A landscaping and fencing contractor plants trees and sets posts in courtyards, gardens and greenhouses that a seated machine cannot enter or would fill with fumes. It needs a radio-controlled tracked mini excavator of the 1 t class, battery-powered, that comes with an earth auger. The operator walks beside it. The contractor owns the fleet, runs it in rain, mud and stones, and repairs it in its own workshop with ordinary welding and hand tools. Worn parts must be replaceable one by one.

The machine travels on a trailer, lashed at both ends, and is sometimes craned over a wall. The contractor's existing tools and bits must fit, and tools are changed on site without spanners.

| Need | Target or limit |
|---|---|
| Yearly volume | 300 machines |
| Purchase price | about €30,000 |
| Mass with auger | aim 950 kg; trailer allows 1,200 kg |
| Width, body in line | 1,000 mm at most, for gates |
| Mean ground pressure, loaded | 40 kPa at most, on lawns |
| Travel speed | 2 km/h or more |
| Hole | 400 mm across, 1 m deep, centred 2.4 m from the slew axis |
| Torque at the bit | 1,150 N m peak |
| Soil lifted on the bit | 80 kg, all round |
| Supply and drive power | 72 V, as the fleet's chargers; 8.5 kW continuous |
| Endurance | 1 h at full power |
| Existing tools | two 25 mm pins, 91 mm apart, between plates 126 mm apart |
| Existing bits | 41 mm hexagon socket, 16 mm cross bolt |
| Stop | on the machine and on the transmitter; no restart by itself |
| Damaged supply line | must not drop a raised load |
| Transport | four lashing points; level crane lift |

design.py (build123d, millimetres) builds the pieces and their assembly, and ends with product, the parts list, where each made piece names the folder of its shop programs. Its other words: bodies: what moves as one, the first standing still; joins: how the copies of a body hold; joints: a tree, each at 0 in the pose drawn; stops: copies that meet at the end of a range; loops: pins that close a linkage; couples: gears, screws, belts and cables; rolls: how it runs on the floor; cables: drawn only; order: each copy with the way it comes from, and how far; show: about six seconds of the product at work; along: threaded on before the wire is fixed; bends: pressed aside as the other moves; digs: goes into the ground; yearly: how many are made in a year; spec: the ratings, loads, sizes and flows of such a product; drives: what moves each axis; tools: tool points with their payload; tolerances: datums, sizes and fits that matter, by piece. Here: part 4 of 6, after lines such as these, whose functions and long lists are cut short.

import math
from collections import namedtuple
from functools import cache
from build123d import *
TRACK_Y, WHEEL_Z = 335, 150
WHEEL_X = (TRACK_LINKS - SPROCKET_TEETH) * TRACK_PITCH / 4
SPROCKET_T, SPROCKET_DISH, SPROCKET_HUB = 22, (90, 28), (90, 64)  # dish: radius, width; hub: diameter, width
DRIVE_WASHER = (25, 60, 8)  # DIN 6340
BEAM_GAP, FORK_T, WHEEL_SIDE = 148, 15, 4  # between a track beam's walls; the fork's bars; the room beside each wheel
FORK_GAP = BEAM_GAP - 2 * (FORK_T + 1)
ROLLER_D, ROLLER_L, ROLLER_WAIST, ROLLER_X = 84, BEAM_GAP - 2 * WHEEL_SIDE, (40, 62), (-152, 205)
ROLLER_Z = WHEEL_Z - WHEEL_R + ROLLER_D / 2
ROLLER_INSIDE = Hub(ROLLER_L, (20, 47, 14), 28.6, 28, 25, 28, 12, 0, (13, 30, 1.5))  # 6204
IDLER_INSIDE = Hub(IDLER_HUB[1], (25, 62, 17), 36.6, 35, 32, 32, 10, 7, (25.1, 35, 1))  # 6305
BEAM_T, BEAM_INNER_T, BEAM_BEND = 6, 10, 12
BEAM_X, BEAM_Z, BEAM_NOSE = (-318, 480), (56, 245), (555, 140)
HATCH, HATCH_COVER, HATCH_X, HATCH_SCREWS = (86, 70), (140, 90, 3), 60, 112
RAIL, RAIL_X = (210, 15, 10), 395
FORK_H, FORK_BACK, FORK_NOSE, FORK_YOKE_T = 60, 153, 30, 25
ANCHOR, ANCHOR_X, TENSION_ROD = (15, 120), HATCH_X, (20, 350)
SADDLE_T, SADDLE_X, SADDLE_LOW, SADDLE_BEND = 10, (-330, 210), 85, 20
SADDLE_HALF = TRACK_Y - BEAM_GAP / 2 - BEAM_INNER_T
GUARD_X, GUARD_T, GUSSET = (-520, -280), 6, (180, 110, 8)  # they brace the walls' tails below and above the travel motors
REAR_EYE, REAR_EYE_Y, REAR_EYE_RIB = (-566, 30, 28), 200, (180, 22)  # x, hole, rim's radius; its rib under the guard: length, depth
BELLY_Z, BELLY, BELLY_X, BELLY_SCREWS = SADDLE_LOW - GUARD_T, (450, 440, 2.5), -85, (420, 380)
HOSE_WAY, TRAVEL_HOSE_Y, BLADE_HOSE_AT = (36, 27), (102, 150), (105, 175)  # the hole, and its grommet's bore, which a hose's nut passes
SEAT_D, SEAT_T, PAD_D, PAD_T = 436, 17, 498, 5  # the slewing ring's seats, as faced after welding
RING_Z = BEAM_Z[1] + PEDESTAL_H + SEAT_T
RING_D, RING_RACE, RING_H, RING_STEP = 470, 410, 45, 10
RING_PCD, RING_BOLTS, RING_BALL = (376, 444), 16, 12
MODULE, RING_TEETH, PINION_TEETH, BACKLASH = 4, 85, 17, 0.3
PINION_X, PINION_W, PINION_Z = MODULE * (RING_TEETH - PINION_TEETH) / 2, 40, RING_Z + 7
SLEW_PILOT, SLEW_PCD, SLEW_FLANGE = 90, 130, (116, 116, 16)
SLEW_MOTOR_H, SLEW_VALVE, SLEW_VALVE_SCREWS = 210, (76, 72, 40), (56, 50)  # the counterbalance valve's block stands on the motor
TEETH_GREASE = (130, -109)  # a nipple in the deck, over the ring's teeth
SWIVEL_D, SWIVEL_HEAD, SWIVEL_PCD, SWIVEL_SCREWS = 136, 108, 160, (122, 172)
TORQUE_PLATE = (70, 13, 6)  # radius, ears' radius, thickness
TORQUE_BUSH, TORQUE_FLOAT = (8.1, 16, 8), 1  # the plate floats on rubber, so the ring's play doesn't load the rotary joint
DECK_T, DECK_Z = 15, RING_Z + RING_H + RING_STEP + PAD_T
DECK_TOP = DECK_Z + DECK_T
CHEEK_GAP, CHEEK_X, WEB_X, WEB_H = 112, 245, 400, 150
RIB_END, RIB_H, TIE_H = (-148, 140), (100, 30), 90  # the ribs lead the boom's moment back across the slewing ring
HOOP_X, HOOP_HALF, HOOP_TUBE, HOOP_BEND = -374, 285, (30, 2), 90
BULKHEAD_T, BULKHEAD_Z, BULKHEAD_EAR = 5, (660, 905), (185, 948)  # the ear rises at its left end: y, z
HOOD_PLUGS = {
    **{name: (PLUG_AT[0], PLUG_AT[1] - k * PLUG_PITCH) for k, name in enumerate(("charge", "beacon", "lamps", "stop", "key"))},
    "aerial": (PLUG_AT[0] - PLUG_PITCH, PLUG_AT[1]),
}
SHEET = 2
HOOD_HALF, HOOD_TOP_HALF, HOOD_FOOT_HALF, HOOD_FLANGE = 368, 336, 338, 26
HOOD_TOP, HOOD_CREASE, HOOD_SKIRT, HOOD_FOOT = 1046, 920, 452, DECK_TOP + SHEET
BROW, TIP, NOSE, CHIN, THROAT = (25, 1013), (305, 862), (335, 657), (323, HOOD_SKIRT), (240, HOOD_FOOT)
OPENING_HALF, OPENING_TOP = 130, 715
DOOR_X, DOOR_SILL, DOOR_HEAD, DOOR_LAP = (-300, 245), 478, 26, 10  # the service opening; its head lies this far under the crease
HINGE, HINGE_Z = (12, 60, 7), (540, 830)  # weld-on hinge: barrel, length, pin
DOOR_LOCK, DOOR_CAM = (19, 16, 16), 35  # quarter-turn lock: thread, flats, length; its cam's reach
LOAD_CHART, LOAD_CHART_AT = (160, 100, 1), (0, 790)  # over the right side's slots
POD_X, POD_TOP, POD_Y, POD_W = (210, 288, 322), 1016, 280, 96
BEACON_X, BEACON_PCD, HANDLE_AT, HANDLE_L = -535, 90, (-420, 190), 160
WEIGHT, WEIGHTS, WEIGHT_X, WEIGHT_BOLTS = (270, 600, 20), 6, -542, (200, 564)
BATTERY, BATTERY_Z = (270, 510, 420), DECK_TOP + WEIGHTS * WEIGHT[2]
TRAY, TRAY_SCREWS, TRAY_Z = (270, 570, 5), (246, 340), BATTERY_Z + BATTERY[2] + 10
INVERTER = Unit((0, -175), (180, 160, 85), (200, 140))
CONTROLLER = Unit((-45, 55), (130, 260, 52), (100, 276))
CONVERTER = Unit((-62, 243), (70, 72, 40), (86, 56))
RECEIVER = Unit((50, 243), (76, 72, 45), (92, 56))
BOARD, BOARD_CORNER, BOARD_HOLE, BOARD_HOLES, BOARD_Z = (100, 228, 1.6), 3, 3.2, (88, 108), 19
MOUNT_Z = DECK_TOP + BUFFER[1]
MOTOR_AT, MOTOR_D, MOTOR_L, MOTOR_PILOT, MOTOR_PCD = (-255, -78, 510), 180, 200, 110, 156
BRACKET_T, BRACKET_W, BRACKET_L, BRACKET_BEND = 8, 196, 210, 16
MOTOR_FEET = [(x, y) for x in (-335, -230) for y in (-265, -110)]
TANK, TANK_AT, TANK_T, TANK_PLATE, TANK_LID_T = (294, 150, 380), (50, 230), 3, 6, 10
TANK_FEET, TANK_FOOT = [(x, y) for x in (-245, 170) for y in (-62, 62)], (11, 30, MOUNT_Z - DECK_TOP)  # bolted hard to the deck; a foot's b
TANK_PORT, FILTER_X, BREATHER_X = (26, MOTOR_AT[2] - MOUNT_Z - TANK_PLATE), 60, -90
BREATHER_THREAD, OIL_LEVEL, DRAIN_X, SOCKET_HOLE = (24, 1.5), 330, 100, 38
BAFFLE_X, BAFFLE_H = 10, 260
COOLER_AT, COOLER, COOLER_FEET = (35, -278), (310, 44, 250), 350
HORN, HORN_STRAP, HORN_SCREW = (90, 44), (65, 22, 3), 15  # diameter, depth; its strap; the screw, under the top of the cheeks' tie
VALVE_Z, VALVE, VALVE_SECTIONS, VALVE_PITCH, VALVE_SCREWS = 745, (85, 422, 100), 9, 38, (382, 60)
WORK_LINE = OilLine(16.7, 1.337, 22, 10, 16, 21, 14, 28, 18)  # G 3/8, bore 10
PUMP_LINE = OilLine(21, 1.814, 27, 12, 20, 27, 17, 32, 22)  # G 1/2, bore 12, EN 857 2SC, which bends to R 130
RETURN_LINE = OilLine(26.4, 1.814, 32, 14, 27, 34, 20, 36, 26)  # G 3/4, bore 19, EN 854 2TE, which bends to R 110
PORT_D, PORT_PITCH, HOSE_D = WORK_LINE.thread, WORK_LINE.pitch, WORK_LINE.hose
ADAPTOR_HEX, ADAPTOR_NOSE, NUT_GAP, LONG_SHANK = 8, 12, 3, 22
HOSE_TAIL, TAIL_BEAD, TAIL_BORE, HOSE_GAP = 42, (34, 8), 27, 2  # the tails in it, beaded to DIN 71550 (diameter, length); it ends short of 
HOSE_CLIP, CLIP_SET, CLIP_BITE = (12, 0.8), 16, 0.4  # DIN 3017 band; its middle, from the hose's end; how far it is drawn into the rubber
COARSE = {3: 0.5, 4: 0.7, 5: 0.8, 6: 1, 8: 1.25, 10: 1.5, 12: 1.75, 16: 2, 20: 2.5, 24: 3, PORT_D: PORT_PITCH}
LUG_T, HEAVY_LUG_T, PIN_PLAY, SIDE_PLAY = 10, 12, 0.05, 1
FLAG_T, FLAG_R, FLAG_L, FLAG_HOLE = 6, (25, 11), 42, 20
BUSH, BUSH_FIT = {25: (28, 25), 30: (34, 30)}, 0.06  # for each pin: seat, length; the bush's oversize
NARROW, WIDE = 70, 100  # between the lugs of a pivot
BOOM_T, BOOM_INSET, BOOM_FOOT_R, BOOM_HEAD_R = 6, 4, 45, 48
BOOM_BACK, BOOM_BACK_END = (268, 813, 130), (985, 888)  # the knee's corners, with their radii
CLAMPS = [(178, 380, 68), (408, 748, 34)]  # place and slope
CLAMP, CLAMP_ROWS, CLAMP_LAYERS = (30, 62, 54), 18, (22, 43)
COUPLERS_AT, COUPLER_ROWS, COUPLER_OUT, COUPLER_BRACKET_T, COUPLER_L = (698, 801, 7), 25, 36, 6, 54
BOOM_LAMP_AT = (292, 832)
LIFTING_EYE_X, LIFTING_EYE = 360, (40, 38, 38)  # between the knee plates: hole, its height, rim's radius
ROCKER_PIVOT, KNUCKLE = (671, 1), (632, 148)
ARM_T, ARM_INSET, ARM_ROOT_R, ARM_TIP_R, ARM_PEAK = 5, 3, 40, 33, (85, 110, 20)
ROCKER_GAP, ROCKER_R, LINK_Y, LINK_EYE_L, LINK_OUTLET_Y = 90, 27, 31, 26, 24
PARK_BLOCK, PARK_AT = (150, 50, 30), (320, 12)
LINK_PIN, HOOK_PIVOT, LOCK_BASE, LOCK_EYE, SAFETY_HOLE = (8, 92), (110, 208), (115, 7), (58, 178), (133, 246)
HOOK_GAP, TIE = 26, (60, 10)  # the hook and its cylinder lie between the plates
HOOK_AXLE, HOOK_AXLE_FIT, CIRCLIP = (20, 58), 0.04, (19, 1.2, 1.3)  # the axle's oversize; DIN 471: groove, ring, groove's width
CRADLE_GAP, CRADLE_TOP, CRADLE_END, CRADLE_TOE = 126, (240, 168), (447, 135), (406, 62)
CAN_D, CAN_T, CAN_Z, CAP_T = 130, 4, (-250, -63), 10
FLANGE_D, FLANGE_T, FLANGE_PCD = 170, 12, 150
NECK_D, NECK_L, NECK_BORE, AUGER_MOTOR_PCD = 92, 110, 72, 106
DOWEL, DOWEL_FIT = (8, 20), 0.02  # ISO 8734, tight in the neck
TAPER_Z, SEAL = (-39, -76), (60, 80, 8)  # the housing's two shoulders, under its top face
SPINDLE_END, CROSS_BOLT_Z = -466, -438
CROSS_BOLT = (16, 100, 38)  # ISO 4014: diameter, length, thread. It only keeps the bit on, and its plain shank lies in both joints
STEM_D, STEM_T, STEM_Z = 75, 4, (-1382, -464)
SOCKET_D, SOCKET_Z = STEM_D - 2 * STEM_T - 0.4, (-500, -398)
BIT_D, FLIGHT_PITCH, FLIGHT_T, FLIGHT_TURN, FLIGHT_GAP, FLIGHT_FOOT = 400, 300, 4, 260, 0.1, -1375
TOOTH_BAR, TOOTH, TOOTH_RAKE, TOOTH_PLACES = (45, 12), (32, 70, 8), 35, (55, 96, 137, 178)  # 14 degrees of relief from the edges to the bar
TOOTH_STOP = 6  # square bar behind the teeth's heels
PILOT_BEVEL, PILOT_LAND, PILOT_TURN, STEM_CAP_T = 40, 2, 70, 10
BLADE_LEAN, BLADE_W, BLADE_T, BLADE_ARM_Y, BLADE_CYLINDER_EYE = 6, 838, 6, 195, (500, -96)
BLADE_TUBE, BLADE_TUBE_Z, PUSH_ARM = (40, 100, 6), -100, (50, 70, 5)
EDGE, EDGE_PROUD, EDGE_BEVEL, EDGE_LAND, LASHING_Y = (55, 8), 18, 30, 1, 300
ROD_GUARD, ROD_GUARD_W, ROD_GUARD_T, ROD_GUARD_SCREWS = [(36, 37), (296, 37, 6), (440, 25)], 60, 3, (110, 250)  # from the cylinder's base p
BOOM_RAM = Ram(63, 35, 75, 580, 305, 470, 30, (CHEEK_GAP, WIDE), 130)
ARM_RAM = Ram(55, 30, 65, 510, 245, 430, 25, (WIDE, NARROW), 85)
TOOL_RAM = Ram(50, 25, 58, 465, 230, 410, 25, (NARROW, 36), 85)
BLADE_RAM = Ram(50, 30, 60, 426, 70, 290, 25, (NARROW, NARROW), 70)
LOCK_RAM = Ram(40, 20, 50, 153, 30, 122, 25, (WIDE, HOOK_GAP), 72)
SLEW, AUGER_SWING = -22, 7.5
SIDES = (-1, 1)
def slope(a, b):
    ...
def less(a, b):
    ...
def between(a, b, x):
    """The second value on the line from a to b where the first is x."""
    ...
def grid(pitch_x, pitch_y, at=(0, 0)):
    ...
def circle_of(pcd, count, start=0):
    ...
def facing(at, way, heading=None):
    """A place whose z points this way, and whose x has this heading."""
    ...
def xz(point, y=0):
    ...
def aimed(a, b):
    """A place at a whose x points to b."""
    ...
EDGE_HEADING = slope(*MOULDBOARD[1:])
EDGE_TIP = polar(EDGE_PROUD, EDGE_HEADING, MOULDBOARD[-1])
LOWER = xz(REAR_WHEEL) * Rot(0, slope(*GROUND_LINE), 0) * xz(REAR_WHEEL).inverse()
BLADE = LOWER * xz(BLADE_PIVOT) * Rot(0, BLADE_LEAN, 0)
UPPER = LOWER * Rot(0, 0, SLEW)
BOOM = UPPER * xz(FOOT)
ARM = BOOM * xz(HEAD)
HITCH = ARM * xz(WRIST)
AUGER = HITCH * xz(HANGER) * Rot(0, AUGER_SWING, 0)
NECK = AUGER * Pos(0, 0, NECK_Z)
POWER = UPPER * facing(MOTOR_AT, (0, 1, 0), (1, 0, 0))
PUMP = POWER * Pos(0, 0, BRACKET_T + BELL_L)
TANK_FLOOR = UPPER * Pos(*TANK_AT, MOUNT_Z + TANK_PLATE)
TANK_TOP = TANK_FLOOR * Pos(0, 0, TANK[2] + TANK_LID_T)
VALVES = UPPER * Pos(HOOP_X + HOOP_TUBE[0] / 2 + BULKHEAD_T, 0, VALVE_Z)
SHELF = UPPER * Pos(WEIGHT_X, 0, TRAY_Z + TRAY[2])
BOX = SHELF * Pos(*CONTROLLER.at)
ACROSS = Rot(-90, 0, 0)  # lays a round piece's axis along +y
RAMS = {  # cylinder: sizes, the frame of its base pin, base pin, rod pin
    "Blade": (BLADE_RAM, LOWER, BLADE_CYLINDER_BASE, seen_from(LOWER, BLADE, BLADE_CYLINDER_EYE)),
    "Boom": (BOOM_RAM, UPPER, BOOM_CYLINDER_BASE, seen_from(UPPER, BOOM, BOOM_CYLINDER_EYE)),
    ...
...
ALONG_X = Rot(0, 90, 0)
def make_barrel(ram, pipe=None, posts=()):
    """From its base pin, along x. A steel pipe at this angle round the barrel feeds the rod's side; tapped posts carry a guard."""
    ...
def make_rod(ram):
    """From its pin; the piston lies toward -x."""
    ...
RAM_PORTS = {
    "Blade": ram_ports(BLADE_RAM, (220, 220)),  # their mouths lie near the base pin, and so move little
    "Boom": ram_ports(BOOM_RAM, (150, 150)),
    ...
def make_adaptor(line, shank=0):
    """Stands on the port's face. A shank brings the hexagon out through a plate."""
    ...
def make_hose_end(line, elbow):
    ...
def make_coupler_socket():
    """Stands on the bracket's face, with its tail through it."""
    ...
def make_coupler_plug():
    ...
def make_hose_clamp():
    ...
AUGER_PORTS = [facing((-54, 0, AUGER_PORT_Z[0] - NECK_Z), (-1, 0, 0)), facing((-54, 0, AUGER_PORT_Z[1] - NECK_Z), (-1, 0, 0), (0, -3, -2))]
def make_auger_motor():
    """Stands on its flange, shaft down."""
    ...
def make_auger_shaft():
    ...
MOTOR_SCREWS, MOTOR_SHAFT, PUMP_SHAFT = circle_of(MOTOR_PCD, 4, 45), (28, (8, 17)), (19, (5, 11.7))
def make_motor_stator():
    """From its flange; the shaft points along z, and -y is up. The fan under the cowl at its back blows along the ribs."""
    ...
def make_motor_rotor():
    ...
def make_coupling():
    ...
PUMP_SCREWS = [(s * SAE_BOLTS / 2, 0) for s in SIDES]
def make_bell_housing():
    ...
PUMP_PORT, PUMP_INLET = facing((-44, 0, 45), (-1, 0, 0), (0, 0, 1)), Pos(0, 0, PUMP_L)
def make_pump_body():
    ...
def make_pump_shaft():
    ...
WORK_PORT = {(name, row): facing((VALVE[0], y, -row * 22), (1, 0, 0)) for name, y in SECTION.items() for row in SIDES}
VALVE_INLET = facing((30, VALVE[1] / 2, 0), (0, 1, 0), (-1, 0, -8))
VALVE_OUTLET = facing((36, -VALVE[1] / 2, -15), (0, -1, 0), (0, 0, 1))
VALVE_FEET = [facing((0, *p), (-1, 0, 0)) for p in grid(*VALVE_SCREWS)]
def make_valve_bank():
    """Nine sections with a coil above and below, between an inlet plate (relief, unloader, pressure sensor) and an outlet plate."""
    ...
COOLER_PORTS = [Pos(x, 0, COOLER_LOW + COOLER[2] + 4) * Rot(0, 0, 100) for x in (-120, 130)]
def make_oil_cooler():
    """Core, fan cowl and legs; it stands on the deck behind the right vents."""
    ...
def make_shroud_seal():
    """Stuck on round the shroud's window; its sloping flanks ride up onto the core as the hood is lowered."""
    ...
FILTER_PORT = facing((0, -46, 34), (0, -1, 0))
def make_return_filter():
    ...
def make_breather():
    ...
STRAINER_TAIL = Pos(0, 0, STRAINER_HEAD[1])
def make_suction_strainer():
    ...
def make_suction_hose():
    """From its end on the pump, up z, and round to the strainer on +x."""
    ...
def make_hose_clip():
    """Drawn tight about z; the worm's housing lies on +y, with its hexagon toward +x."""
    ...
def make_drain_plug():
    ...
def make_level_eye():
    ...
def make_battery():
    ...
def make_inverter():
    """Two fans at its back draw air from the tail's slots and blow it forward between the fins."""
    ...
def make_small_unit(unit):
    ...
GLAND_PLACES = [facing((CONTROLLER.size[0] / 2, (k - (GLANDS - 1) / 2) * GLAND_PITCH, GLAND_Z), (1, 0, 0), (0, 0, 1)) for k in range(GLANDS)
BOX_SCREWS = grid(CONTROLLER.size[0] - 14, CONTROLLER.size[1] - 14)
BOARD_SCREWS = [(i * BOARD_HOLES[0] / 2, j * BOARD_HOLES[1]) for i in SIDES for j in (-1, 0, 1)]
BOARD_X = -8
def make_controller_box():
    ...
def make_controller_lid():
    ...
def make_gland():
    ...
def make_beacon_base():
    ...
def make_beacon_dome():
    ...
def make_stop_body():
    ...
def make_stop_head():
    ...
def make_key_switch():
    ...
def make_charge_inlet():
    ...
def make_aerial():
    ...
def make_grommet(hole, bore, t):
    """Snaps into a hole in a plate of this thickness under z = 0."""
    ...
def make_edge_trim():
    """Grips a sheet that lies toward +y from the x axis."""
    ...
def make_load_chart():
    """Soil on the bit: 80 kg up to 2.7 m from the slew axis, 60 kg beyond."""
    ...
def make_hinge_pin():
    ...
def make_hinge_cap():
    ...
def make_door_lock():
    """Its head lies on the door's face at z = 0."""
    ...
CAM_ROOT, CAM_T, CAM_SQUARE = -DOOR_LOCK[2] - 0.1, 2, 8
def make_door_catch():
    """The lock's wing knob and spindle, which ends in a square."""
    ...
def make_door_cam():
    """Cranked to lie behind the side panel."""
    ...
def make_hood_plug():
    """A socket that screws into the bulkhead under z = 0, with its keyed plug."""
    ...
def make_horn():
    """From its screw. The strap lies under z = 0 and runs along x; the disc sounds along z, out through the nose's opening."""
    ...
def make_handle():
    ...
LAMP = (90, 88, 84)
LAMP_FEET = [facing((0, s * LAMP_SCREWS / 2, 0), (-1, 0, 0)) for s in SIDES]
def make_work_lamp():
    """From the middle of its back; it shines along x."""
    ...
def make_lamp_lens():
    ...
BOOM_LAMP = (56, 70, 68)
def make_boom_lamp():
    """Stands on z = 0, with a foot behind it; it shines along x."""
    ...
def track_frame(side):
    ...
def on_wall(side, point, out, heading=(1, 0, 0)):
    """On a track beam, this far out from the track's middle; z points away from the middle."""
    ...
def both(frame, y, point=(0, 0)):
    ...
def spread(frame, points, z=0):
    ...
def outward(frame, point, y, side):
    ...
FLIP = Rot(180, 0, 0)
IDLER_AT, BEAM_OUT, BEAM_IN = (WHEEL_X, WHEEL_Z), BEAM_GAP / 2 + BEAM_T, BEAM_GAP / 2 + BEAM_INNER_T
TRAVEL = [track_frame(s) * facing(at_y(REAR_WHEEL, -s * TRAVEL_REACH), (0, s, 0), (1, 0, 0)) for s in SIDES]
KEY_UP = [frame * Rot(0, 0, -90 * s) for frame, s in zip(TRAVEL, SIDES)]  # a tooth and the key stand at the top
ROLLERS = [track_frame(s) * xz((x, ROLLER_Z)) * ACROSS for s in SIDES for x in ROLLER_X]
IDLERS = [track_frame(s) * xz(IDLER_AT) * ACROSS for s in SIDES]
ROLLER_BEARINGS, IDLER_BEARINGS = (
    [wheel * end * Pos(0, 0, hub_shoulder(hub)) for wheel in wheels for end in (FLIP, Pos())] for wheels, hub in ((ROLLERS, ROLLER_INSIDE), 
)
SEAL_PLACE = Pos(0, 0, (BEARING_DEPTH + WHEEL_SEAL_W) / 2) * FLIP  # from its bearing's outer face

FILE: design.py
GUSSETS = [place * turn for place, turn in zip(both(LOWER, SADDLE_HALF, (SADDLE_X[0], BEAM_Z[1] - SADDLE_R + GUSSET[2] / 2)), (Pos(), FLIP))]
YOKE_X = WHEEL_X - FORK_BACK + 5
ROD_AXES = [track_frame(s) * Pos(0, 0, WHEEL_Z) * ALONG_X for s in SIDES]
SLEW_MOTOR = UPPER * Pos(PINION_X, 0, DECK_TOP)
SLEW_BLOCK = SLEW_MOTOR * Pos(0, 0, SLEW_MOTOR_H)
PINION_TURN = SLEW * (RING_TEETH / PINION_TEETH)  # the teeth mesh wherever the body stands
PINION = UPPER * Pos(PINION_X, 0, DECK_TOP) * Rot(0, 0, -PINION_TURN)
SWIVEL_FIXED, SWIVEL_TURNING = (frame * Pos(0, 0, BEAM_Z[1]) for frame in (LOWER, UPPER))
COOLER_FRAME, BATTERY_FRAME = UPPER * Pos(*COOLER_AT, DECK_TOP), UPPER * Pos(WEIGHT_X, 0, BATTERY_Z)
FILTER_FRAME = TANK_TOP * Pos(FILTER_X, 0, 0)
TANK_HALVES = [TANK_FLOOR * Rot(0, 0, turn) for turn in (0, 180)]
TANK_SOCKETS = [TANK_FLOOR * LEVEL_PORT, TANK_FLOOR * Pos(DRAIN_X, 0, -TANK_PLATE) * FLIP]
STRAINER = TANK_FLOOR * SUCTION_PORT * Pos(0, 0, SUCTION_SOCKET[1])
SUCTION_ENDS = [tail * Pos(0, 0, HOSE_GAP) for tail in (PUMP * PUMP_INLET, STRAINER * STRAINER_TAIL)]
HOSE_CLIPS = [end * Pos(0, 0, CLIP_SET) * Rot(0, 0, turn) for end, turn in zip(SUCTION_ENDS, (-90, 0))]  # their screws stand upright
RING_NIPPLES = [*[UPPER * Pos(0, 0, RING_Z) * place for place in RACE_GREASE], UPPER * Pos(*TEETH_GREASE, DECK_TOP)]
HINGE_X = DOOR_X[0] - DOOR_LAP - math.sqrt(SHEET * (HINGE[0] - SHEET))  # the barrel lies on the side panel, against the door's edge
HINGES = [UPPER * Pos(HINGE_X, HOOD_HALF + SHEET + HINGE[0] / 2, z) for z in HINGE_Z]
DOOR_LOCK_PLACE = outward(UPPER, DOOR_LOCK_AT, HOOD_HALF + 2 * SHEET, 1)
TRIMS = [UPPER * on_hood(NOSE, CHIN, (NOSE[0] + CHIN[0]) / 2, s * OPENING_HALF) * Pos(0, 0, -SHEET / 2) * turn for s, turn in zip(SIDES, (FLIP, Pos()))]
PLUG_PLACES = {name: VALVES * facing((0, y, z - VALVE_Z), (1, 0, 0), (0, 1, 0)) for name, (y, z) in HOOD_PLUGS.items()}
HORN_PLACE = UPPER * facing((CHEEK_X, 0, DECK_TOP + TIE_H - HORN_SCREW), (1, 0, 0), (0, 0, 1))

RIBS = [UPPER * Pos(RIB_START[0] - HEAVY_LUG_T / 2 * math.sin(math.radians(RIB_HEADING)), s * RIB_START[1], DECK_TOP) * Rot(0, 0, s * RIB_HEADING) for s in SIDES]
HOOK_AXLE_PLACE = HITCH * xz(LOCK_EYE) * ACROSS
SAFETY_PLACE = outward(HITCH, SAFETY_HOLE, WIDE / 2 + HEAVY_LUG_T, -1) * Rot(0, 0, slope(HOOK_PIVOT, SAFETY_HOLE) - 90)
LAMPS = [UPPER * Pos(POD_X[0], s * POD_Y, LAMP_Z) for s in SIDES]
BOOM_LAMP_FRAME = outward(BOOM, BOOM_LAMP_AT, WIDE / 2 + HEAVY_LUG_T, -1)
CLAMP_FRAMES = [outward(BOOM, c[:2], WIDE / 2, s) * Rot(0, 0, -s * c[2]) for s in SIDES for c in CLAMPS]
COUPLER_FRAMES = [outward(BOOM, COUPLERS_AT[:2], WIDE / 2, s) * Rot(0, 0, -s * COUPLERS_AT[2]) for s in SIDES]
COUPLERS = {
    f"{name} {end}": frame * Pos(0, -s * row * COUPLER_ROWS, COUPLER_OUT) * ALONG_X
    for s, end, frame in zip(SIDES, "ab", COUPLER_FRAMES) for name, row in zip(("auger", "lock"), SIDES)
}
PARK_FRAME = outward(ARM, PARK_AT, NARROW / 2, -1)
ARM_BELLY = ARM * aimed(*ARM_BELLY_LINE) * Pos(0, 0, ARM_INSET)
PUSH_ARMS = [place * Rot(0, -PUSH_ARM_SLOPE, 0) for place in both(BLADE, BLADE_ARM_Y)]
BOSSES = [  # in the order of their bushes
    *[(BLADE_BOSS, place) for place in both(BLADE, BLADE_ARM_Y)], (ROCKER_BOSS, ARM * xz(ROCKER_PIVOT)), (WIDE_BOSS, HITCH),
    (WIDE_BOSS, HITCH * xz(LINK_PIN)), (WIDE_BOSS, HITCH * xz(HOOK_PIVOT)), (HANGER_BOSS, AUGER), (FOOT_BOSS, BOOM), (ARM_BOSS, ARM),
]
LINK_EYES = both(ARM, LINK_Y, KNUCKLE)
LINK_STUDS = [pin_place(PIVOTS[name]) * Pos(0, 0, LINK_SHOULDER) * FLIP for name in ("rocker", "knuckle")]
FLIGHT_RISE = FLIGHT_PITCH * FLIGHT_TURN / 360
FLIGHTS = [AUGER * Pos(0, 0, FLIGHT_FOOT + k * FLIGHT_RISE) * Rot(0, 0, k * FLIGHT_TURN + start) for k, start in ((0, 0), (1, 0), (2, 0), (0, 180))]
TOOTH_BARS = [AUGER * Pos(0, 0, FLIGHT_FOOT) * Rot(0, 0, start) * Pos(0, 0, -FLIGHT_T / 2) * Rot(TOOTH_RAKE, 0, 0) * Pos(0, 0, TOOTH_BAR[1]) for start in (0, 180)]
TEETH = [bar * Pos(x, -TOOTH_BAR[0] / 2, 0) for bar in TOOTH_BARS for x in TOOTH_PLACES]


def bush_places(pin):
    return [place * ACROSS * end * Pos(0, 0, size.length / 2 - BUSH[pin][1] - 1) for size, place in BOSSES if size.pin == pin for end in (FLIP, Pos())]


def pins(size):
    return [pin_place(p) for p in PIVOTS.values() if p.size == size]


HoseEnd = namedtuple("HoseEnd", "body port elbow line shank", defaults=(False, WORK_LINE, 0))
OIL_PORTS = {  # an adaptor goes into each; the hose's swivel nut goes onto that
    **{f"valve {name} {'ab'[row > 0]}": HoseEnd("upper", VALVES * place) for (name, row), place in WORK_PORT.items()},
    **{f"swivel high {k}": HoseEnd("upper", SWIVEL_TURNING * place) for k, place in enumerate(SWIVEL_HIGH)},
    **{f"swivel low {k}": HoseEnd("frame", SWIVEL_FIXED * place) for k, place in enumerate(SWIVEL_LOW)},
    **{f"{side} motor {end}": HoseEnd("frame", frame * place) for side, frame in zip(("right", "left"), TRAVEL) for end, place in zip("ab", TRAVEL_PORTS)},
    **{f"slew motor {end}": HoseEnd("upper", SLEW_BLOCK * place) for end, place in zip("ab", SLEW_PORTS)},
    **{
        f"{name.lower()} cylinder {end}": HoseEnd(f"{name.lower()} barrel", BARREL[name] * place, True, shank=LONG_SHANK * (name == "Lock"))
        for name in RAMS for end, place in zip("ab", RAM_PORTS[name])
    },
    "auger motor a": HoseEnd("drive", NECK * AUGER_PORTS[1], True, shank=LONG_SHANK),
    "auger motor b": HoseEnd("drive", NECK * AUGER_PORTS[0], shank=LONG_SHANK),
    "pump": HoseEnd("upper", PUMP * PUMP_PORT, True, PUMP_LINE),
    "valve inlet": HoseEnd("upper", VALVES * VALVE_INLET, True, PUMP_LINE),
    "valve outlet": HoseEnd("upper", VALVES * VALVE_OUTLET, True, RETURN_LINE),
    "cooler a": HoseEnd("upper", COOLER_FRAME * COOLER_PORTS[0], False, RETURN_LINE),
    "cooler b": HoseEnd("upper", COOLER_FRAME * COOLER_PORTS[1], True, RETURN_LINE),
    "filter": HoseEnd("upper", FILTER_FRAME * FILTER_PORT, False, RETURN_LINE),
}
HOSE_ENDS = {
    **OIL_PORTS,
    **{f"socket {name}": HoseEnd("boom", place * Pos(0, 0, -COUPLER_BRACKET_T) * FLIP) for name, place in COUPLERS.items()},
    **{f"plug {name}": HoseEnd("boom", place * Pos(0, 0, COUPLER_L)) for name, place in COUPLERS.items()},
}


def nut_place(end):
    return end.port * Pos(0, 0, end.shank + ADAPTOR_HEX + NUT_GAP)


def copies(piece, places):
    return [place * piece for place in places]


def adaptors(line, shank=0):
    return copies(make_adaptor(line, shank), [end.port for end in OIL_PORTS.values() if (end.line, end.shank) == (line, shank)])


def hose_ends(line, elbow):
    return copies(make_hose_end(line, elbow), [nut_place(end) for end in HOSE_ENDS.values() if (end.line, end.elbow) == (line, elbow)])


def outside(bearings, hub, place=Pos()):
    return [bearing * Pos(0, 0, hub.bearing[2]) * place for bearing in bearings]


if __name__ == "__main__":
    assembly = Compound(children=[
        track_frame(-1) * make_beam_right(),  # Beam right-1
        track_frame(1) * make_beam_left(),  # Beam left-1
        *copies(make_beam_wall(), both(LOWER, SADDLE_HALF + BEAM_INNER_T / 2)),  # Beam wall
        *copies(make_fork_rail(), [p for s in SIDES for e in SIDES for p in both(track_frame(s), (BEAM_GAP - RAIL[2]) / 2, (RAIL_X, WHEEL_Z + e * (FORK_H + RAIL[1] + 1) / 2))]),  # Fork rail
        *copies(make_anchor_plate(), both(LOWER, TRACK_Y, (ANCHOR_X, WHEEL_Z))),  # Anchor plate
        LOWER * make_saddle(),  # Saddle-1
        LOWER * Pos(0, 0, BELLY_Z) * make_saddle_rib(),  # Saddle rib-1
        LOWER * Pos(0, 0, BELLY_Z) * make_motor_guard(),  # Motor guard-1
        *copies(make_rear_eye(), both(LOWER, REAR_EYE_Y, (0, BELLY_Z))),  # Rear eye
        *copies(make_tail_gusset(), GUSSETS),  # Tail gusset
        LOWER * Pos(BELLY_X, 0, BELLY_Z) * make_belly_cover(),  # Belly cover-1
        *copies(make_bolt(6, 12), [p * FLIP for p in spread(LOWER, BELLY_HOLES, BELLY_Z - BELLY[2])]),  # Belly screw
        *copies(make_grommet(*HOSE_WAY, SADDLE_T), [LOWER * place for place in HOSE_WAYS]),  # Hose grommet
        LOWER * Pos(0, 0, BEAM_Z[1]) * make_pedestal(),  # Pedestal-1
        LOWER * Pos(0, 0, RING_Z - SEAT_T) * make_ring_seat(),  # Ring seat-1
        *copies(make_blade_lug(), [p for place in both(LOWER, BLADE_ARM_Y) for p in both(place, (NARROW + LUG_T) / 2)]),  # Blade lug
        *copies(make_cylinder_horn(), both(LOWER, (NARROW + LUG_T) / 2)),  # Cylinder horn
        *copies(make_hatch_cover(), both(LOWER, TRACK_Y + BEAM_OUT + HATCH_COVER[2] / 2, (HATCH_X, WHEEL_Z))),  # Hatch cover
        *copies(make_bolt(6, 10), [on_wall(s, (HATCH_X + e * HATCH_SCREWS / 2, WHEEL_Z), BEAM_OUT + HATCH_COVER[2]) for s in SIDES for e in SIDES]),  # Hatch screw
        *copies(make_roller(), ROLLERS),  # Roller
        *copies(make_roller_axle(), ROLLERS),  # Roller axle
        *copies(make_bearing_inner(ROLLER_INSIDE), ROLLER_BEARINGS),  # Bearing inner
        *copies(make_bearing_outer(ROLLER_INSIDE), ROLLER_BEARINGS),  # Bearing outer
        *copies(make_axle_spacer(), outside(ROLLER_BEARINGS, ROLLER_INSIDE)),  # Axle spacer
        *copies(make_ring(*ROLLER_INSIDE.shim), outside(ROLLER_BEARINGS, ROLLER_INSIDE, Pos(0, 0, spacer_length(ROLLER_INSIDE)))),  # Roller shim
        *copies(make_wheel_seal(ROLLER_INSIDE), outside(ROLLER_BEARINGS, ROLLER_INSIDE, SEAL_PLACE)),  # Roller seal
        *copies(make_idler(), IDLERS),  # Idler
        *copies(make_idler_axle(), IDLERS),  # Idler axle
        *copies(make_bearing_inner(IDLER_INSIDE), IDLER_BEARINGS),  # Idler bearing inner
        *copies(make_bearing_outer(IDLER_INSIDE), IDLER_BEARINGS),  # Idler bearing outer
        *copies(make_idler_spacer(), outside(IDLER_BEARINGS, IDLER_INSIDE)),  # Idler spacer
        *copies(make_ring(*IDLER_INSIDE.shim), outside(IDLER_BEARINGS, IDLER_INSIDE, Pos(0, 0, spacer_length(IDLER_INSIDE)))),  # Idler shim
        *copies(make_wheel_seal(IDLER_INSIDE), outside(IDLER_BEARINGS, IDLER_INSIDE, SEAL_PLACE)),  # Idler seal
        *copies(make_bolt(12, 25), [on_wall(s, (x, ROLLER_Z), out) for s in SIDES for x in ROLLER_X for out in (BEAM_OUT, -BEAM_IN)]),  # Axle bolt
        *copies(make_fork_bar(), [outward(track_frame(s), IDLER_AT, FORK_GAP / 2, e) for s in SIDES for e in SIDES]),  # Fork bar
        *copies(make_countersunk_screw(), [outward(track_frame(s), IDLER_AT, FORK_GAP / 2 + FORK_T, e) for s in SIDES for e in SIDES]),  # Fork screw
        *copies(make_fork_yoke(), both(LOWER, TRACK_Y, (YOKE_X, WHEEL_Z))),  # Fork yoke
        *copies(make_tension_rod(), [axis * Pos(0, 0, YOKE_X + FORK_YOKE_T) for axis in ROD_AXES]),  # Tension rod
        *copies(make_nut(20), [axis * Pos(0, 0, x) for axis in ROD_AXES for x in (YOKE_X - NUT_H[20], ANCHOR_X + ANCHOR[0] / 2, ANCHOR_X - ANCHOR[0] / 2 - NUT_H[20])]),  # Tension nut
        *copies(make_travel_motor(), TRAVEL),  # Travel motor
        *copies(make_travel_shaft(), KEY_UP),  # Travel shaft
        *copies(make_cap_screw(12, 25), [frame * place * Pos(0, 0, BEAM_INNER_T) for frame in TRAVEL for place in TRAVEL_SCREWS]),  # Travel bolt
        *copies(make_sprocket(), [frame * Pos(0, 0, TRAVEL_REACH) for frame in KEY_UP]),  # Sprocket
        *copies(make_ring(*DRIVE_WASHER), [frame * Pos(0, 0, TRAVEL_REACH + SPROCKET_HUB[1] / 2) for frame in TRAVEL]),  # Sprocket washer
        *copies(make_nut(24, locking=True), [frame * Pos(0, 0, TRAVEL_REACH + SPROCKET_HUB[1] / 2 + DRIVE_WASHER[2]) for frame in TRAVEL]),  # Sprocket nut
        *copies(make_track(), both(LOWER, TRACK_Y, (0, WHEEL_Z))),  # Track
        BLADE * make_mouldboard(),  # Mouldboard-1
        BLADE * xz(EDGE_TIP) * Rot(0, 180 - EDGE_HEADING, 0) * FLIP * make_cutting_edge(),  # Cutting edge-1
        BLADE * xz((BLADE_BACK + BLADE_TUBE[0] / 2, BLADE_TUBE_Z)) * make_blade_tube(),  # Blade tube-1
        *copies(make_blade_end(), both(BLADE, (BLADE_W + BLADE_T) / 2)),  # Blade end
        *copies(make_push_arm(), PUSH_ARMS),  # Push arm
        *copies(make_blade_boss(), [place * ACROSS for size, place in BOSSES[:2]]),  # Blade boss
        *copies(make_blade_horn(), both(BLADE, (NARROW + LUG_T) / 2)),  # Blade horn
        *copies(make_lashing_eye(), both(BLADE, LASHING_Y, (BLADE_BACK + BLADE_TUBE[0] / 2 - 3, BLADE_TUBE_Z + BLADE_TUBE[1] / 2))),  # Lashing eye
        SWIVEL_FIXED * make_swivel_stem(),  # Swivel stem-1
        SWIVEL_TURNING * make_swivel_body(),  # Swivel body-1
        *copies(make_cap_screw(10, 22), spread(SWIVEL_FIXED, circle_of(SWIVEL_PCD, 4, 45), 12)),  # Swivel screw
        LOWER * Pos(0, 0, RING_Z) * make_ring_inner(),  # Slewing ring inner-1
        UPPER * Pos(0, 0, RING_Z) * make_ring_outer(),  # Slewing ring outer-1
        *copies(make_cap_screw(12, 55), spread(LOWER, circle_of(RING_PCD[0], RING_BOLTS), RING_Z + RING_H - 8)),  # Ring screw
        UPPER * Pos(0, 0, DECK_Z) * make_deck(),  # Deck-1
        UPPER * Pos(0, 0, DECK_Z) * FLIP * make_deck_pad(),  # Deck pad-1
        *copies(make_bolt(12, 40), spread(UPPER, DECK_BOLTS, DECK_TOP)),  # Deck bolt
        *copies(make_cheek(), both(UPPER, (CHEEK_GAP + HEAVY_LUG_T) / 2)),  # Cheek
        UPPER * Pos(WEB_X, 0, DECK_TOP) * make_cheek_web(),  # Cheek web-1
        UPPER * Pos(CHEEK_X + HEAVY_LUG_T / 2, 0, DECK_TOP) * make_cheek_tie(),  # Cheek tie-1
        *copies(make_deck_rib(), RIBS),  # Deck rib
        UPPER * Pos(HOOP_X, 0, DECK_TOP) * make_hoop(),  # Hoop-1
        VALVES * make_bulkhead(),  # Bulkhead-1
        UPPER * Pos(0, 0, DECK_TOP + TORQUE_FLOAT) * make_torque_plate(),  # Torque plate-1
        *copies(make_torque_bush(), spread(UPPER, circle_of(SWIVEL_SCREWS[1], 2, 90), DECK_TOP)),  # Torque bush
        *copies(make_bolt(6, 16), spread(UPPER, circle_of(SWIVEL_SCREWS[0], 2, 90), DECK_TOP + TORQUE_FLOAT + TORQUE_PLATE[2])),  # Torque screw
        *copies(make_bolt(8, 20), spread(UPPER, circle_of(SWIVEL_SCREWS[1], 2, 90), DECK_TOP + TORQUE_BUSH[2])),  # Torque bolt
        SLEW_MOTOR * make_slew_motor(),  # Slew motor-1
        PINION * make_slew_shaft(),  # Slew shaft-1
        PINION * Pos(0, 0, PINION_Z - DECK_TOP) * make_pinion(),  # Pinion-1
        PINION * Pos(0, 0, PINION_Z - DECK_TOP - 4) * make_ring(8.5, 36, 4),  # Pinion washer-1
        PINION * Pos(0, 0, PINION_Z - DECK_TOP - 4) * FLIP * make_bolt(8, 20),  # Pinion screw-1
        *copies(make_cap_screw(12, 30), spread(SLEW_MOTOR, SLEW_SCREWS, SLEW_FLANGE[2])),  # Slew screw
        SLEW_BLOCK * make_slew_valve(),  # Slew valve-1
        *copies(make_cap_screw(8, 55), spread(SLEW_BLOCK, grid(*SLEW_VALVE_SCREWS), SLEW_VALVE[2])),  # Slew valve screw
        *copies(make_rear_weight(), [UPPER * Pos(WEIGHT_X, 0, DECK_TOP + k * WEIGHT[2]) for k in range(WEIGHTS)]),  # Rear weight
        BATTERY_FRAME * make_battery(),  # Battery-1
        *copies(make_bolt(12, 140), spread(BATTERY_FRAME, grid(*WEIGHT_BOLTS), 6)),  # Battery bolt
        SHELF * Pos(0, 0, -TRAY[2]) * make_tray(),  # Tray-1
        *copies(make_bolt(8, 16), spread(SHELF, grid(*TRAY_SCREWS))),  # Tray bolt
        SHELF * Pos(*INVERTER.at) * make_inverter(),  # Inverter-1
        SHELF * Pos(*CONVERTER.at) * make_small_unit(CONVERTER),  # Converter-1
        SHELF * Pos(*RECEIVER.at) * make_small_unit(RECEIVER),  # Receiver-1
        BOX * make_controller_box(),  # Controller box-1
        BOX * Pos(BOARD_X, 0, BOARD_Z) * make_controller_board(),  # Controller board-1
        *copies(make_board_screw(), spread(BOX * Pos(BOARD_X, 0, 0), BOARD_SCREWS, BOARD_Z + BOARD[2])),  # Board screw
        *copies(make_gland(), [BOX * place for place in GLAND_PLACES]),  # Gland
        BOX * Pos(0, 0, CONTROLLER.size[2]) * make_controller_lid(),  # Controller lid-1
        *copies(make_cap_screw(4, 12), spread(BOX, BOX_SCREWS, CONTROLLER.size[2] + 4)),  # Lid screw
        *copies(make_cap_screw(5, 10), spread(SHELF, UNIT_SCREWS, 4)),  # Unit screw
        *copies(make_buffer(), spread(UPPER, MOTOR_FEET, DECK_TOP)),  # Buffer
        *copies(make_nut(8, locking=True), spread(UPPER, MOTOR_FEET, MOUNT_Z + BRACKET_T)),  # Buffer nut
        UPPER * Pos(*MOTOR_AT) * make_motor_bracket(),  # Motor bracket-1
        POWER * make_motor_stator(),  # Motor stator-1
        POWER * make_motor_rotor(),  # Motor rotor-1
        POWER * make_coupling(),  # Coupling-1
        POWER * Pos(0, 0, BRACKET_T) * make_bell_housing(),  # Bell housing-1
        *copies(make_cap_screw(10, 35), spread(POWER, MOTOR_SCREWS, BRACKET_T + 12)),  # Motor screw
        PUMP * make_pump_body(),  # Pump body-1
        PUMP * make_pump_shaft(),  # Pump shaft-1
        *copies(make_cap_screw(10, 30), spread(PUMP, PUMP_SCREWS, 14)),  # Pump screw
        TANK_HALVES[0] * make_tank_back(),  # Tank back-1
        TANK_HALVES[1] * make_tank_front(),  # Tank front-1
        TANK_FLOOR * make_tank_floor(),  # Tank floor-1
        *copies(make_tank_foot(), [p * FLIP for p in spread(TANK_FLOOR, TANK_FEET, -TANK_PLATE)]),  # Tank foot
        *copies(make_bolt(10, 50), spread(TANK_FLOOR, TANK_FEET)),  # Tank bolt
        TANK_FLOOR * Pos(BAFFLE_X, 0, 0) * make_tank_baffle(),  # Tank baffle-1
        TANK_TOP * make_tank_lid(),  # Tank lid-1
        *copies(make_tank_socket(), TANK_SOCKETS),  # Tank socket
        TANK_FLOOR * SUCTION_PORT * make_suction_socket(),  # Suction socket-1
        STRAINER * make_suction_strainer(),  # Suction strainer-1
        SUCTION_ENDS[0] * make_suction_hose(),  # Suction hose-1
        *copies(make_hose_clip(), HOSE_CLIPS),  # Hose clip
        TANK_SOCKETS[0] * Pos(0, 0, TANK_SOCKET[1]) * make_level_eye(),  # Level eye-1
        TANK_SOCKETS[1] * Pos(0, 0, TANK_SOCKET[1]) * make_drain_plug(),  # Drain plug-1
        FILTER_FRAME * make_return_filter(),  # Return filter-1
        *copies(make_cap_screw(8, 20), spread(TANK_TOP, FILTER_SCREWS, 10)),  # Filter screw
        TANK_TOP * Pos(BREATHER_X, 0, 0) * make_breather(),  # Breather-1
        COOLER_FRAME * make_oil_cooler(),  # Oil cooler-1
        *copies(make_cap_screw(8, 16), spread(COOLER_FRAME, circle_of(COOLER_FEET, 2), 5)),  # Cooler screw
        VALVES * make_valve_bank(),  # Valve bank-1
        *copies(make_bolt(8, 16), [VALVES * foot * Pos(0, 0, BULKHEAD_T) for foot in VALVE_FEET]),  # Valve bolt
        *adaptors(WORK_LINE),  # Port adaptor
        *adaptors(WORK_LINE, LONG_SHANK),  # Long adaptor
        *adaptors(PUMP_LINE),  # Pump adaptor
        *adaptors(RETURN_LINE),  # Return adaptor
        *hose_ends(WORK_LINE, elbow=False),  # Straight fitting
        *hose_ends(WORK_LINE, elbow=True),  # Elbow fitting
        *hose_ends(PUMP_LINE, elbow=True),  # Pump elbow
        *hose_ends(RETURN_LINE, elbow=False),  # Return fitting
        *hose_ends(RETURN_LINE, elbow=True),  # Return elbow
        *copies(make_hood_plug(), [PLUG_PLACES[name] for name in ("beacon", "lamps", "stop", "key")]),  # Hood plug
        PLUG_PLACES["charge"] * make_hood_plug(),  # Charge plug-1
        PLUG_PLACES["aerial"] * make_hood_plug(),  # Aerial plug-1
        HORN_PLACE * make_horn(),  # Horn-1
        HORN_PLACE * Pos(0, 0, -HORN_STRAP[2]) * FLIP * make_bolt(8, 12),  # Horn screw-1
        UPPER * make_side_panel_right(),  # Side panel right-1
        outward(UPPER, LOAD_CHART_AT, HOOD_HALF + SHEET, -1) * make_load_chart(),  # Load chart-1
        UPPER * make_cooler_shroud(),  # Cooler shroud-1

        UPPER * facing(SHROUD_MOUTH, (0, 1, 0), (1, 0, 0)) * make_shroud_seal(),  # Shroud seal-1
        UPPER * make_side_panel_left(),  # Side panel left-1
        UPPER * make_service_door(),  # Service door-1
        *copies(make_hinge_pin(), HINGES),  # Hinge pin
        *copies(make_hinge_cap(), HINGES),  # Hinge cap
        DOOR_LOCK_PLACE * make_door_lock(),  # Door lock-1
        DOOR_LOCK_PLACE * make_door_catch(),  # Door catch-1
        DOOR_LOCK_PLACE * make_door_cam(),  # Door cam-1
        DOOR_LOCK_PLACE * Pos(0, 0, CAM_ROOT - CAM_T) * FLIP * make_bolt(6, 10),  # Cam screw-1
        DOOR_LOCK_PLACE * Pos(0, 0, -SHEET - 4) * make_nut(DOOR_LOCK[0], 22, 4),  # Door nut-1
        UPPER * make_lid(),  # Lid-1
        UPPER * make_brow(),  # Brow-1
        UPPER * make_nose(),  # Nose-1
        *copies(make_edge_trim(), TRIMS),  # Edge trim
        UPPER * make_scoop(),  # Scoop-1
        UPPER * make_scoop_back(),  # Scoop back-1
        *copies(make_lamp_pod(), both(UPPER, POD_Y)),  # Lamp pod
        *copies(make_pod_back(), both(UPPER, POD_Y)),  # Pod back
        UPPER * make_tail_side_right(),  # Tail side right-1
        UPPER * make_tail_side_left(),  # Tail side left-1
        UPPER * make_tail_lid(),  # Tail lid-1
        UPPER * make_tail_panel(),  # Tail panel-1
        *copies(make_clinch_nut(), spread(UPPER, HOOD_SCREWS["front"] + HOOD_SCREWS["rear"], HOOD_FOOT)),  # Hood nut
        *copies(make_bolt(6, 25), [p * FLIP for p in spread(UPPER, HOOD_SCREWS["front"] + HOOD_SCREWS["rear"], DECK_Z)]),  # Hood screw
        *copies(make_grommet(GROMMET_HOLE, GROMMET_BORE, SHEET), [UPPER * place for place in GROMMETS]),  # Grommet
        *copies(make_work_lamp(), LAMPS),  # Work lamp
        *copies(make_lamp_lens(), [lamp * Pos(LAMP[0], 0, 0) * ALONG_X for lamp in LAMPS]),  # Work lamp lens
        *copies(make_bolt(6, 12), [lamp * foot * Pos(0, 0, SHEET) for lamp in LAMPS for foot in LAMP_FEET]),  # Lamp screw
        UPPER * BEACON_PLACE * make_beacon_base(),  # Beacon base-1
        UPPER * BEACON_PLACE * make_beacon_dome(),  # Beacon dome-1
        *copies(make_handle(), both(UPPER, HANDLE_AT[1], (HANDLE_AT[0], HOOD_TOP + SHEET))),  # Handle
        *copies(make_bolt(6, 16), [p * FLIP for p in spread(UPPER * BEACON_PLACE, circle_of(BEACON_PCD, 3), -SHEET)]),  # Beacon screw
        *copies(make_bolt(6, 12), [p * FLIP for p in spread(UPPER, HANDLE_SCREWS, HOOD_TOP)]),  # Handle screw
        UPPER * STOP_PLACE * make_stop_body(),  # Stop button-1
        UPPER * STOP_PLACE * make_stop_head(),  # Stop button head-1
        UPPER * KEY_PLACE * make_key_switch(),  # Key switch-1
        UPPER * INLET_PLACE * make_charge_inlet(),  # Charge inlet-1
        *copies(make_nut(22, 27, 5), [UPPER * place * Pos(0, 0, -SHEET - 5) for place in (STOP_PLACE, KEY_PLACE, INLET_PLACE)]),  # Panel nut
        UPPER * AERIAL_PLACE * make_aerial(),  # Aerial-1
        UPPER * AERIAL_PLACE * Pos(0, 0, -SHEET - 4) * make_nut(12, 15, 4),  # Aerial nut-1
        *copies(make_boom_side(), both(BOOM, (WIDE - BOOM_T) / 2)),  # Boom side
        BOOM * make_boom_back(),  # Boom back-1
        BOOM * make_boom_belly(),  # Boom belly-1
        BOOM * boom_rib_place(KNEE_RIB_X) * make_knee_rib(),  # Knee rib-1
        BOOM * boom_rib_place(END_RIB_X) * make_end_rib(),  # End rib-1
        BOOM * ACROSS * make_foot_boss(),  # Foot boss-1
        *copies(make_knee_plate(), both(BOOM, (WIDE + HEAVY_LUG_T) / 2)),  # Knee plate
        BOOM * aimed((LIFTING_EYE_X, between(BOOM_BACK, BOOM_BACK_END, LIFTING_EYE_X)), BOOM_BACK_END) * make_lifting_eye(),  # Lifting eye-1
        *copies(make_fork_plate(), both(BOOM, (WIDE + HEAVY_LUG_T) / 2)),  # Fork plate
        *copies(make_hose_clamp(), CLAMP_FRAMES),  # Hose clamp
        *copies(make_bolt(6, 60), [frame * Pos(0, 0, CLAMP[2]) for frame in CLAMP_FRAMES]),  # Clamp bolt
        *copies(make_coupler_bracket(), COUPLER_FRAMES),  # Coupler bracket
        *copies(make_coupler_socket(), COUPLERS.values()),  # Coupler socket
        *copies(make_coupler_plug(), COUPLERS.values()),  # Coupler plug
        *copies(make_nut(PORT_D, WORK_LINE.flats, ADAPTOR_HEX), [HOSE_ENDS["socket " + name].port for name in COUPLERS]),  # Coupler nut
        BOOM_LAMP_FRAME * make_boom_lamp(),  # Boom lamp-1
        BOOM_LAMP_FRAME * Pos(BOOM_LAMP[0] / 2, 0, BOOM_LAMP[2] / 2) * ALONG_X * make_lamp_lens(),  # Boom lamp lens-1
        *copies(make_bolt(6, 12), spread(BOOM_LAMP_FRAME, [less(p, BOOM_LAMP_AT) for p in BOOM_LAMP_SCREWS], 4)),  # Boom lamp screw
        *copies(make_arm_side(), both(ARM, (NARROW - ARM_T) / 2)),  # Arm side
        ARM * make_arm_back(),  # Arm back-1
        ARM_BELLY * make_arm_belly(),  # Arm belly-1
        *copies(make_heel_plate(), both(ARM, (NARROW + LUG_T) / 2)),  # Heel plate
        *copies(make_thumb_lug(), both(ARM_BELLY, 16, (THUMB_X, 0))),  # Thumb lug
        ARM * ACROSS * make_arm_boss(),  # Arm boss-1
        ARM * xz(ROCKER_PIVOT) * ACROSS * make_rocker_boss(),  # Rocker boss-1
        *copies(make_wide_boss(), [place * ACROSS for size, place in BOSSES[3:6]]),  # Wide boss
        PARK_FRAME * make_parking_block(),  # Parking block-1
        *copies(make_bolt(5, 35), spread(PARK_FRAME, [less(p, PARK_AT) for p in PARK_SCREWS], PARK_BLOCK[2])),  # Parking bolt
        *copies(make_rocker(), both(ARM, (ROCKER_GAP + LUG_T) / 2, ROCKER_PIVOT)),  # Rocker
        *copies(make_link_pin(), pins(ROCKER_PIN)),  # Link pin
        *copies(make_ring(*LINK_WASHER), LINK_STUDS),  # Link washer
        *copies(make_nut(STUD_D, locking=True), [place * Pos(0, 0, LINK_WASHER[2]) for place in LINK_STUDS]),  # Link nut
        *copies(make_link_plate(), LINK_EYES),  # Link plate
        *copies(make_link_eye(), [place * ACROSS for place in LINK_EYES]),  # Link eye
        *copies(make_hitch_plate(), both(HITCH, (WIDE + HEAVY_LUG_T) / 2)),  # Hitch plate
        *copies(make_hitch_tie(), [HITCH * xz(at) * Rot(0, -lean, 0) for at, lean in (((108, 268), 16), ((156, 30), 80))]),  # Hitch tie
        *copies(make_hook_plate(), both(HITCH, (HOOK_GAP + HEAVY_LUG_T) / 2, HOOK_PIVOT)),  # Hook plate
        HOOK_AXLE_PLACE * make_hook_axle(),  # Hook axle-1
        *copies(make_circlip(), [HOOK_AXLE_PLACE * end * Pos(0, 0, GROOVE_Z + (CIRCLIP[2] - CIRCLIP[1]) / 2) for end in (FLIP, Pos())]),  # Circlip
        SAFETY_PLACE * make_safety_pin(),  # Safety pin-1
        SAFETY_PLACE * Pos(0, 0, CLIP_Z) * make_safety_clip(),  # Safety clip-1
        *copies(make_cradle_plate(), both(HITCH, (CRADLE_GAP + LUG_T) / 2)),  # Cradle plate
        HITCH * make_cradle_bridge(),  # Cradle bridge-1
        AUGER * ACROSS * make_hanger_boss(),  # Hanger boss-1
        *copies(make_hanger_ear(), both(AUGER, EAR_Y)),  # Hanger ear
        AUGER * Pos(0, 0, CAN_Z[1]) * make_can_cap(),  # Can cap-1
        AUGER * make_can(),  # Can-1
        NECK * make_can_flange(),  # Can flange-1
        NECK * make_neck(),  # Neck-1
        *copies(make_cap_screw(8, 25), [p * FLIP for p in spread(NECK, FLANGE_SCREWS + AUGER_MOTOR_SCREWS, -FLANGE_T)]),  # Neck screw
        *copies(make_dowel(), spread(NECK, FLANGE_DOWELS, -DOWEL[1] / 2)),  # Neck dowel
        NECK * make_auger_motor(),  # Auger motor-1
        NECK * make_auger_shaft(),  # Auger shaft-1
        NECK * make_spindle(),  # Spindle-1
        *copies(make_taper_cup(), [NECK * Pos(0, 0, TAPER_Z[0]), NECK * Pos(0, 0, TAPER_Z[1]) * FLIP]),  # Taper cup
        *copies(make_taper_cone(), [NECK * Pos(0, 0, TAPER_Z[0]), NECK * Pos(0, 0, TAPER_Z[1]) * FLIP]),  # Taper cone
        NECK * Pos(0, 0, SPINDLE_THREAD[2]) * make_lock_nut(),  # Spindle nut-1
        NECK * Pos(0, 0, 1 - NECK_L) * make_shaft_seal(*SEAL),  # Spindle seal-1
        AUGER * make_bit_socket(),  # Bit socket-1
        AUGER * make_bit_stem(),  # Bit stem-1
        *copies(make_flight(), FLIGHTS),  # Flight
        *copies(make_tooth_bar(), TOOTH_BARS),  # Tooth bar
        *copies(make_tooth_stop(), [bar * Pos(0, TOOTH_HEEL - (TOOTH_BAR[0] - TOOTH_STOP) / 2, TOOTH_STOP / 2) for bar in TOOTH_BARS]),  # Tooth stop
        *copies(make_tooth(), TEETH),  # Tooth
        *copies(make_bolt(10, 20), [tooth * Pos(0, 0, TOOTH[2]) for tooth in TEETH]),  # Tooth bolt
        AUGER * Pos(0, 0, STEM_Z[0]) * make_stem_cap(),  # Stem cap-1
        AUGER * Pos(0, 0, STEM_Z[0] - STEM_CAP_T) * Rot(0, 0, PILOT_TURN) * Rot(90, 0, 0) * make_pilot(),  # Pilot-1
        outward(AUGER, (0, CROSS_BOLT_Z), SOCKET_D / 2, -1) * make_bolt(*CROSS_BOLT[:2]),  # Cross bolt-1
        outward(AUGER, (0, CROSS_BOLT_Z), SOCKET_D / 2, 1) * make_nut(16, locking=True),  # Cross nut-1
        BARREL["Blade"] * make_barrel(BLADE_RAM, 270, GUARD_POSTS),  # Blade barrel-1
        ROD["Blade"] * make_rod(BLADE_RAM),  # Blade rod-1
        BARREL["Blade"] * make_rod_guard(),  # Rod guard-1
        *copies(make_bolt(6, 10), [BARREL["Blade"] * post * Pos(0, 0, ROD_GUARD_T) for post in GUARD_POSTS]),  # Guard screw
        BARREL["Boom"] * make_barrel(BOOM_RAM, 215),  # Boom barrel-1
        ROD["Boom"] * make_rod(BOOM_RAM),  # Boom rod-1
        BARREL["Arm"] * make_barrel(ARM_RAM, 90),  # Arm barrel-1
        ROD["Arm"] * make_rod(ARM_RAM),  # Arm rod-1
        BARREL["Tool"] * make_barrel(TOOL_RAM, 0),  # Tool barrel-1
        ROD["Tool"] * make_rod(TOOL_RAM),  # Tool rod-1
        BARREL["Lock"] * make_barrel(LOCK_RAM),  # Lock barrel-1
        ROD["Lock"] * make_rod(LOCK_RAM),  # Lock rod-1
        *copies(make_bush(25), bush_places(25) + [place * ACROSS * Pos(0, 0, -BUSH[25][1] / 2) for place in LINK_EYES]),  # Small bush
        *copies(make_bush(30), bush_places(30)),  # Large bush
        *copies(make_short_pin(), pins(SHORT_PIN)),  # Short pin
        *copies(make_long_pin(), pins(LONG_PIN)),  # Long pin
        *copies(make_cradle_pin(), pins(CRADLE_PIN)),  # Cradle pin
        *copies(make_foot_pin(), pins(FOOT_PIN)),  # Foot pin
        *copies(make_head_pin(), pins(HEAD_PIN)),  # Head pin
        *copies(make_pin_flag(), [pin_place(p) for p in PIVOTS.values()]),  # Pin flag
        *copies(make_bolt(8, 16), [pin_place(p) * Pos(FLAG_L, 0, FLAG_T) for p in PIVOTS.values()]),  # Flag bolt
        *copies(make_grease_nipple(), [pin_place(p) * grease_mouth(p.size) for p in PIVOTS.values()] + RING_NIPPLES),  # Grease nipple
    ])


# ---------------------------------------------------------------- the product: pieces
BLACK, BLUE, GREY, DARK = "#1d1f23 paint", "#1f3c8c paint", "#b7c0cb paint", "#34373c paint"
ZINC, YELLOW_ZINC, RUBBER = "zinc steel", "#c9b46a paint", "black rubber"
PLATE, HOOD_STEEL, ALLOY, WEAR = "structural steel S355", "steel DC01", "alloy steel 42CrMo4", "wear steel 450 HB"


def made(material, finish, names):
    return {name: {"folder": name.lower().replace(" ", "_"), "material": material, "finish": finish} for name in names.split(", ")}


def standard(sizes, **more):
    return {name: {"bought": size, **more} for name, size in sizes.items()}


def unit(name, finish, grams, *threads, material="steel"):
    return {"bought": name, "material": material, "finish": finish, "grams": grams, **({"threads": sum(threads, [])} if threads else {})}


def tapped(d, depth, *places, pitch=None, male=False):
    """Threads that run down from these places."""
    places = [p if isinstance(p, Location) else Pos(*p) for p in places]
    return [{"male": male, "d": d, "pitch": pitch or COARSE[d], "from": tuple(p.position), "to": tuple((p * Pos(0, 0, -depth)).position)} for p in places]


def stud(d, length, top=0, pitch=None):
    return tapped(d, length, (0, 0, top), pitch=pitch, male=True)


def oil_threads(*places, line=WORK_LINE):
    return tapped(line.thread, line.stud + 2, *places, pitch=line.pitch)


def cylinder(name, barrel_grams, rod_grams, extra="", posts=()):
    ram = RAMS[name][0]
    sold_as = f"double-acting hydraulic cylinder {ram.bore}/{ram.rod} x {ram.stroke}, 25 MPa, ports G 3/8{extra}"
    return {f"{name} barrel": unit(sold_as, BLACK, barrel_grams, oil_threads(*RAM_PORTS[name]), tapped(6, 9, *posts)), f"{name} rod": unit(sold_as, "chrome", rod_grams)}


def adaptor(line, grams, shank=0):
    ends = stud(line.thread, line.stud, pitch=line.pitch), stud(line.thread, ADAPTOR_NOSE, shank + ADAPTOR_HEX + ADAPTOR_NOSE, line.pitch)
    return {ADAPTOR_NAMES[line, shank]: unit(f"{'extended ' * bool(shank)}male adaptor {THREAD_NAMES[line]}, 60 degree cone, with its port seal", ZINC, grams, *ends)}
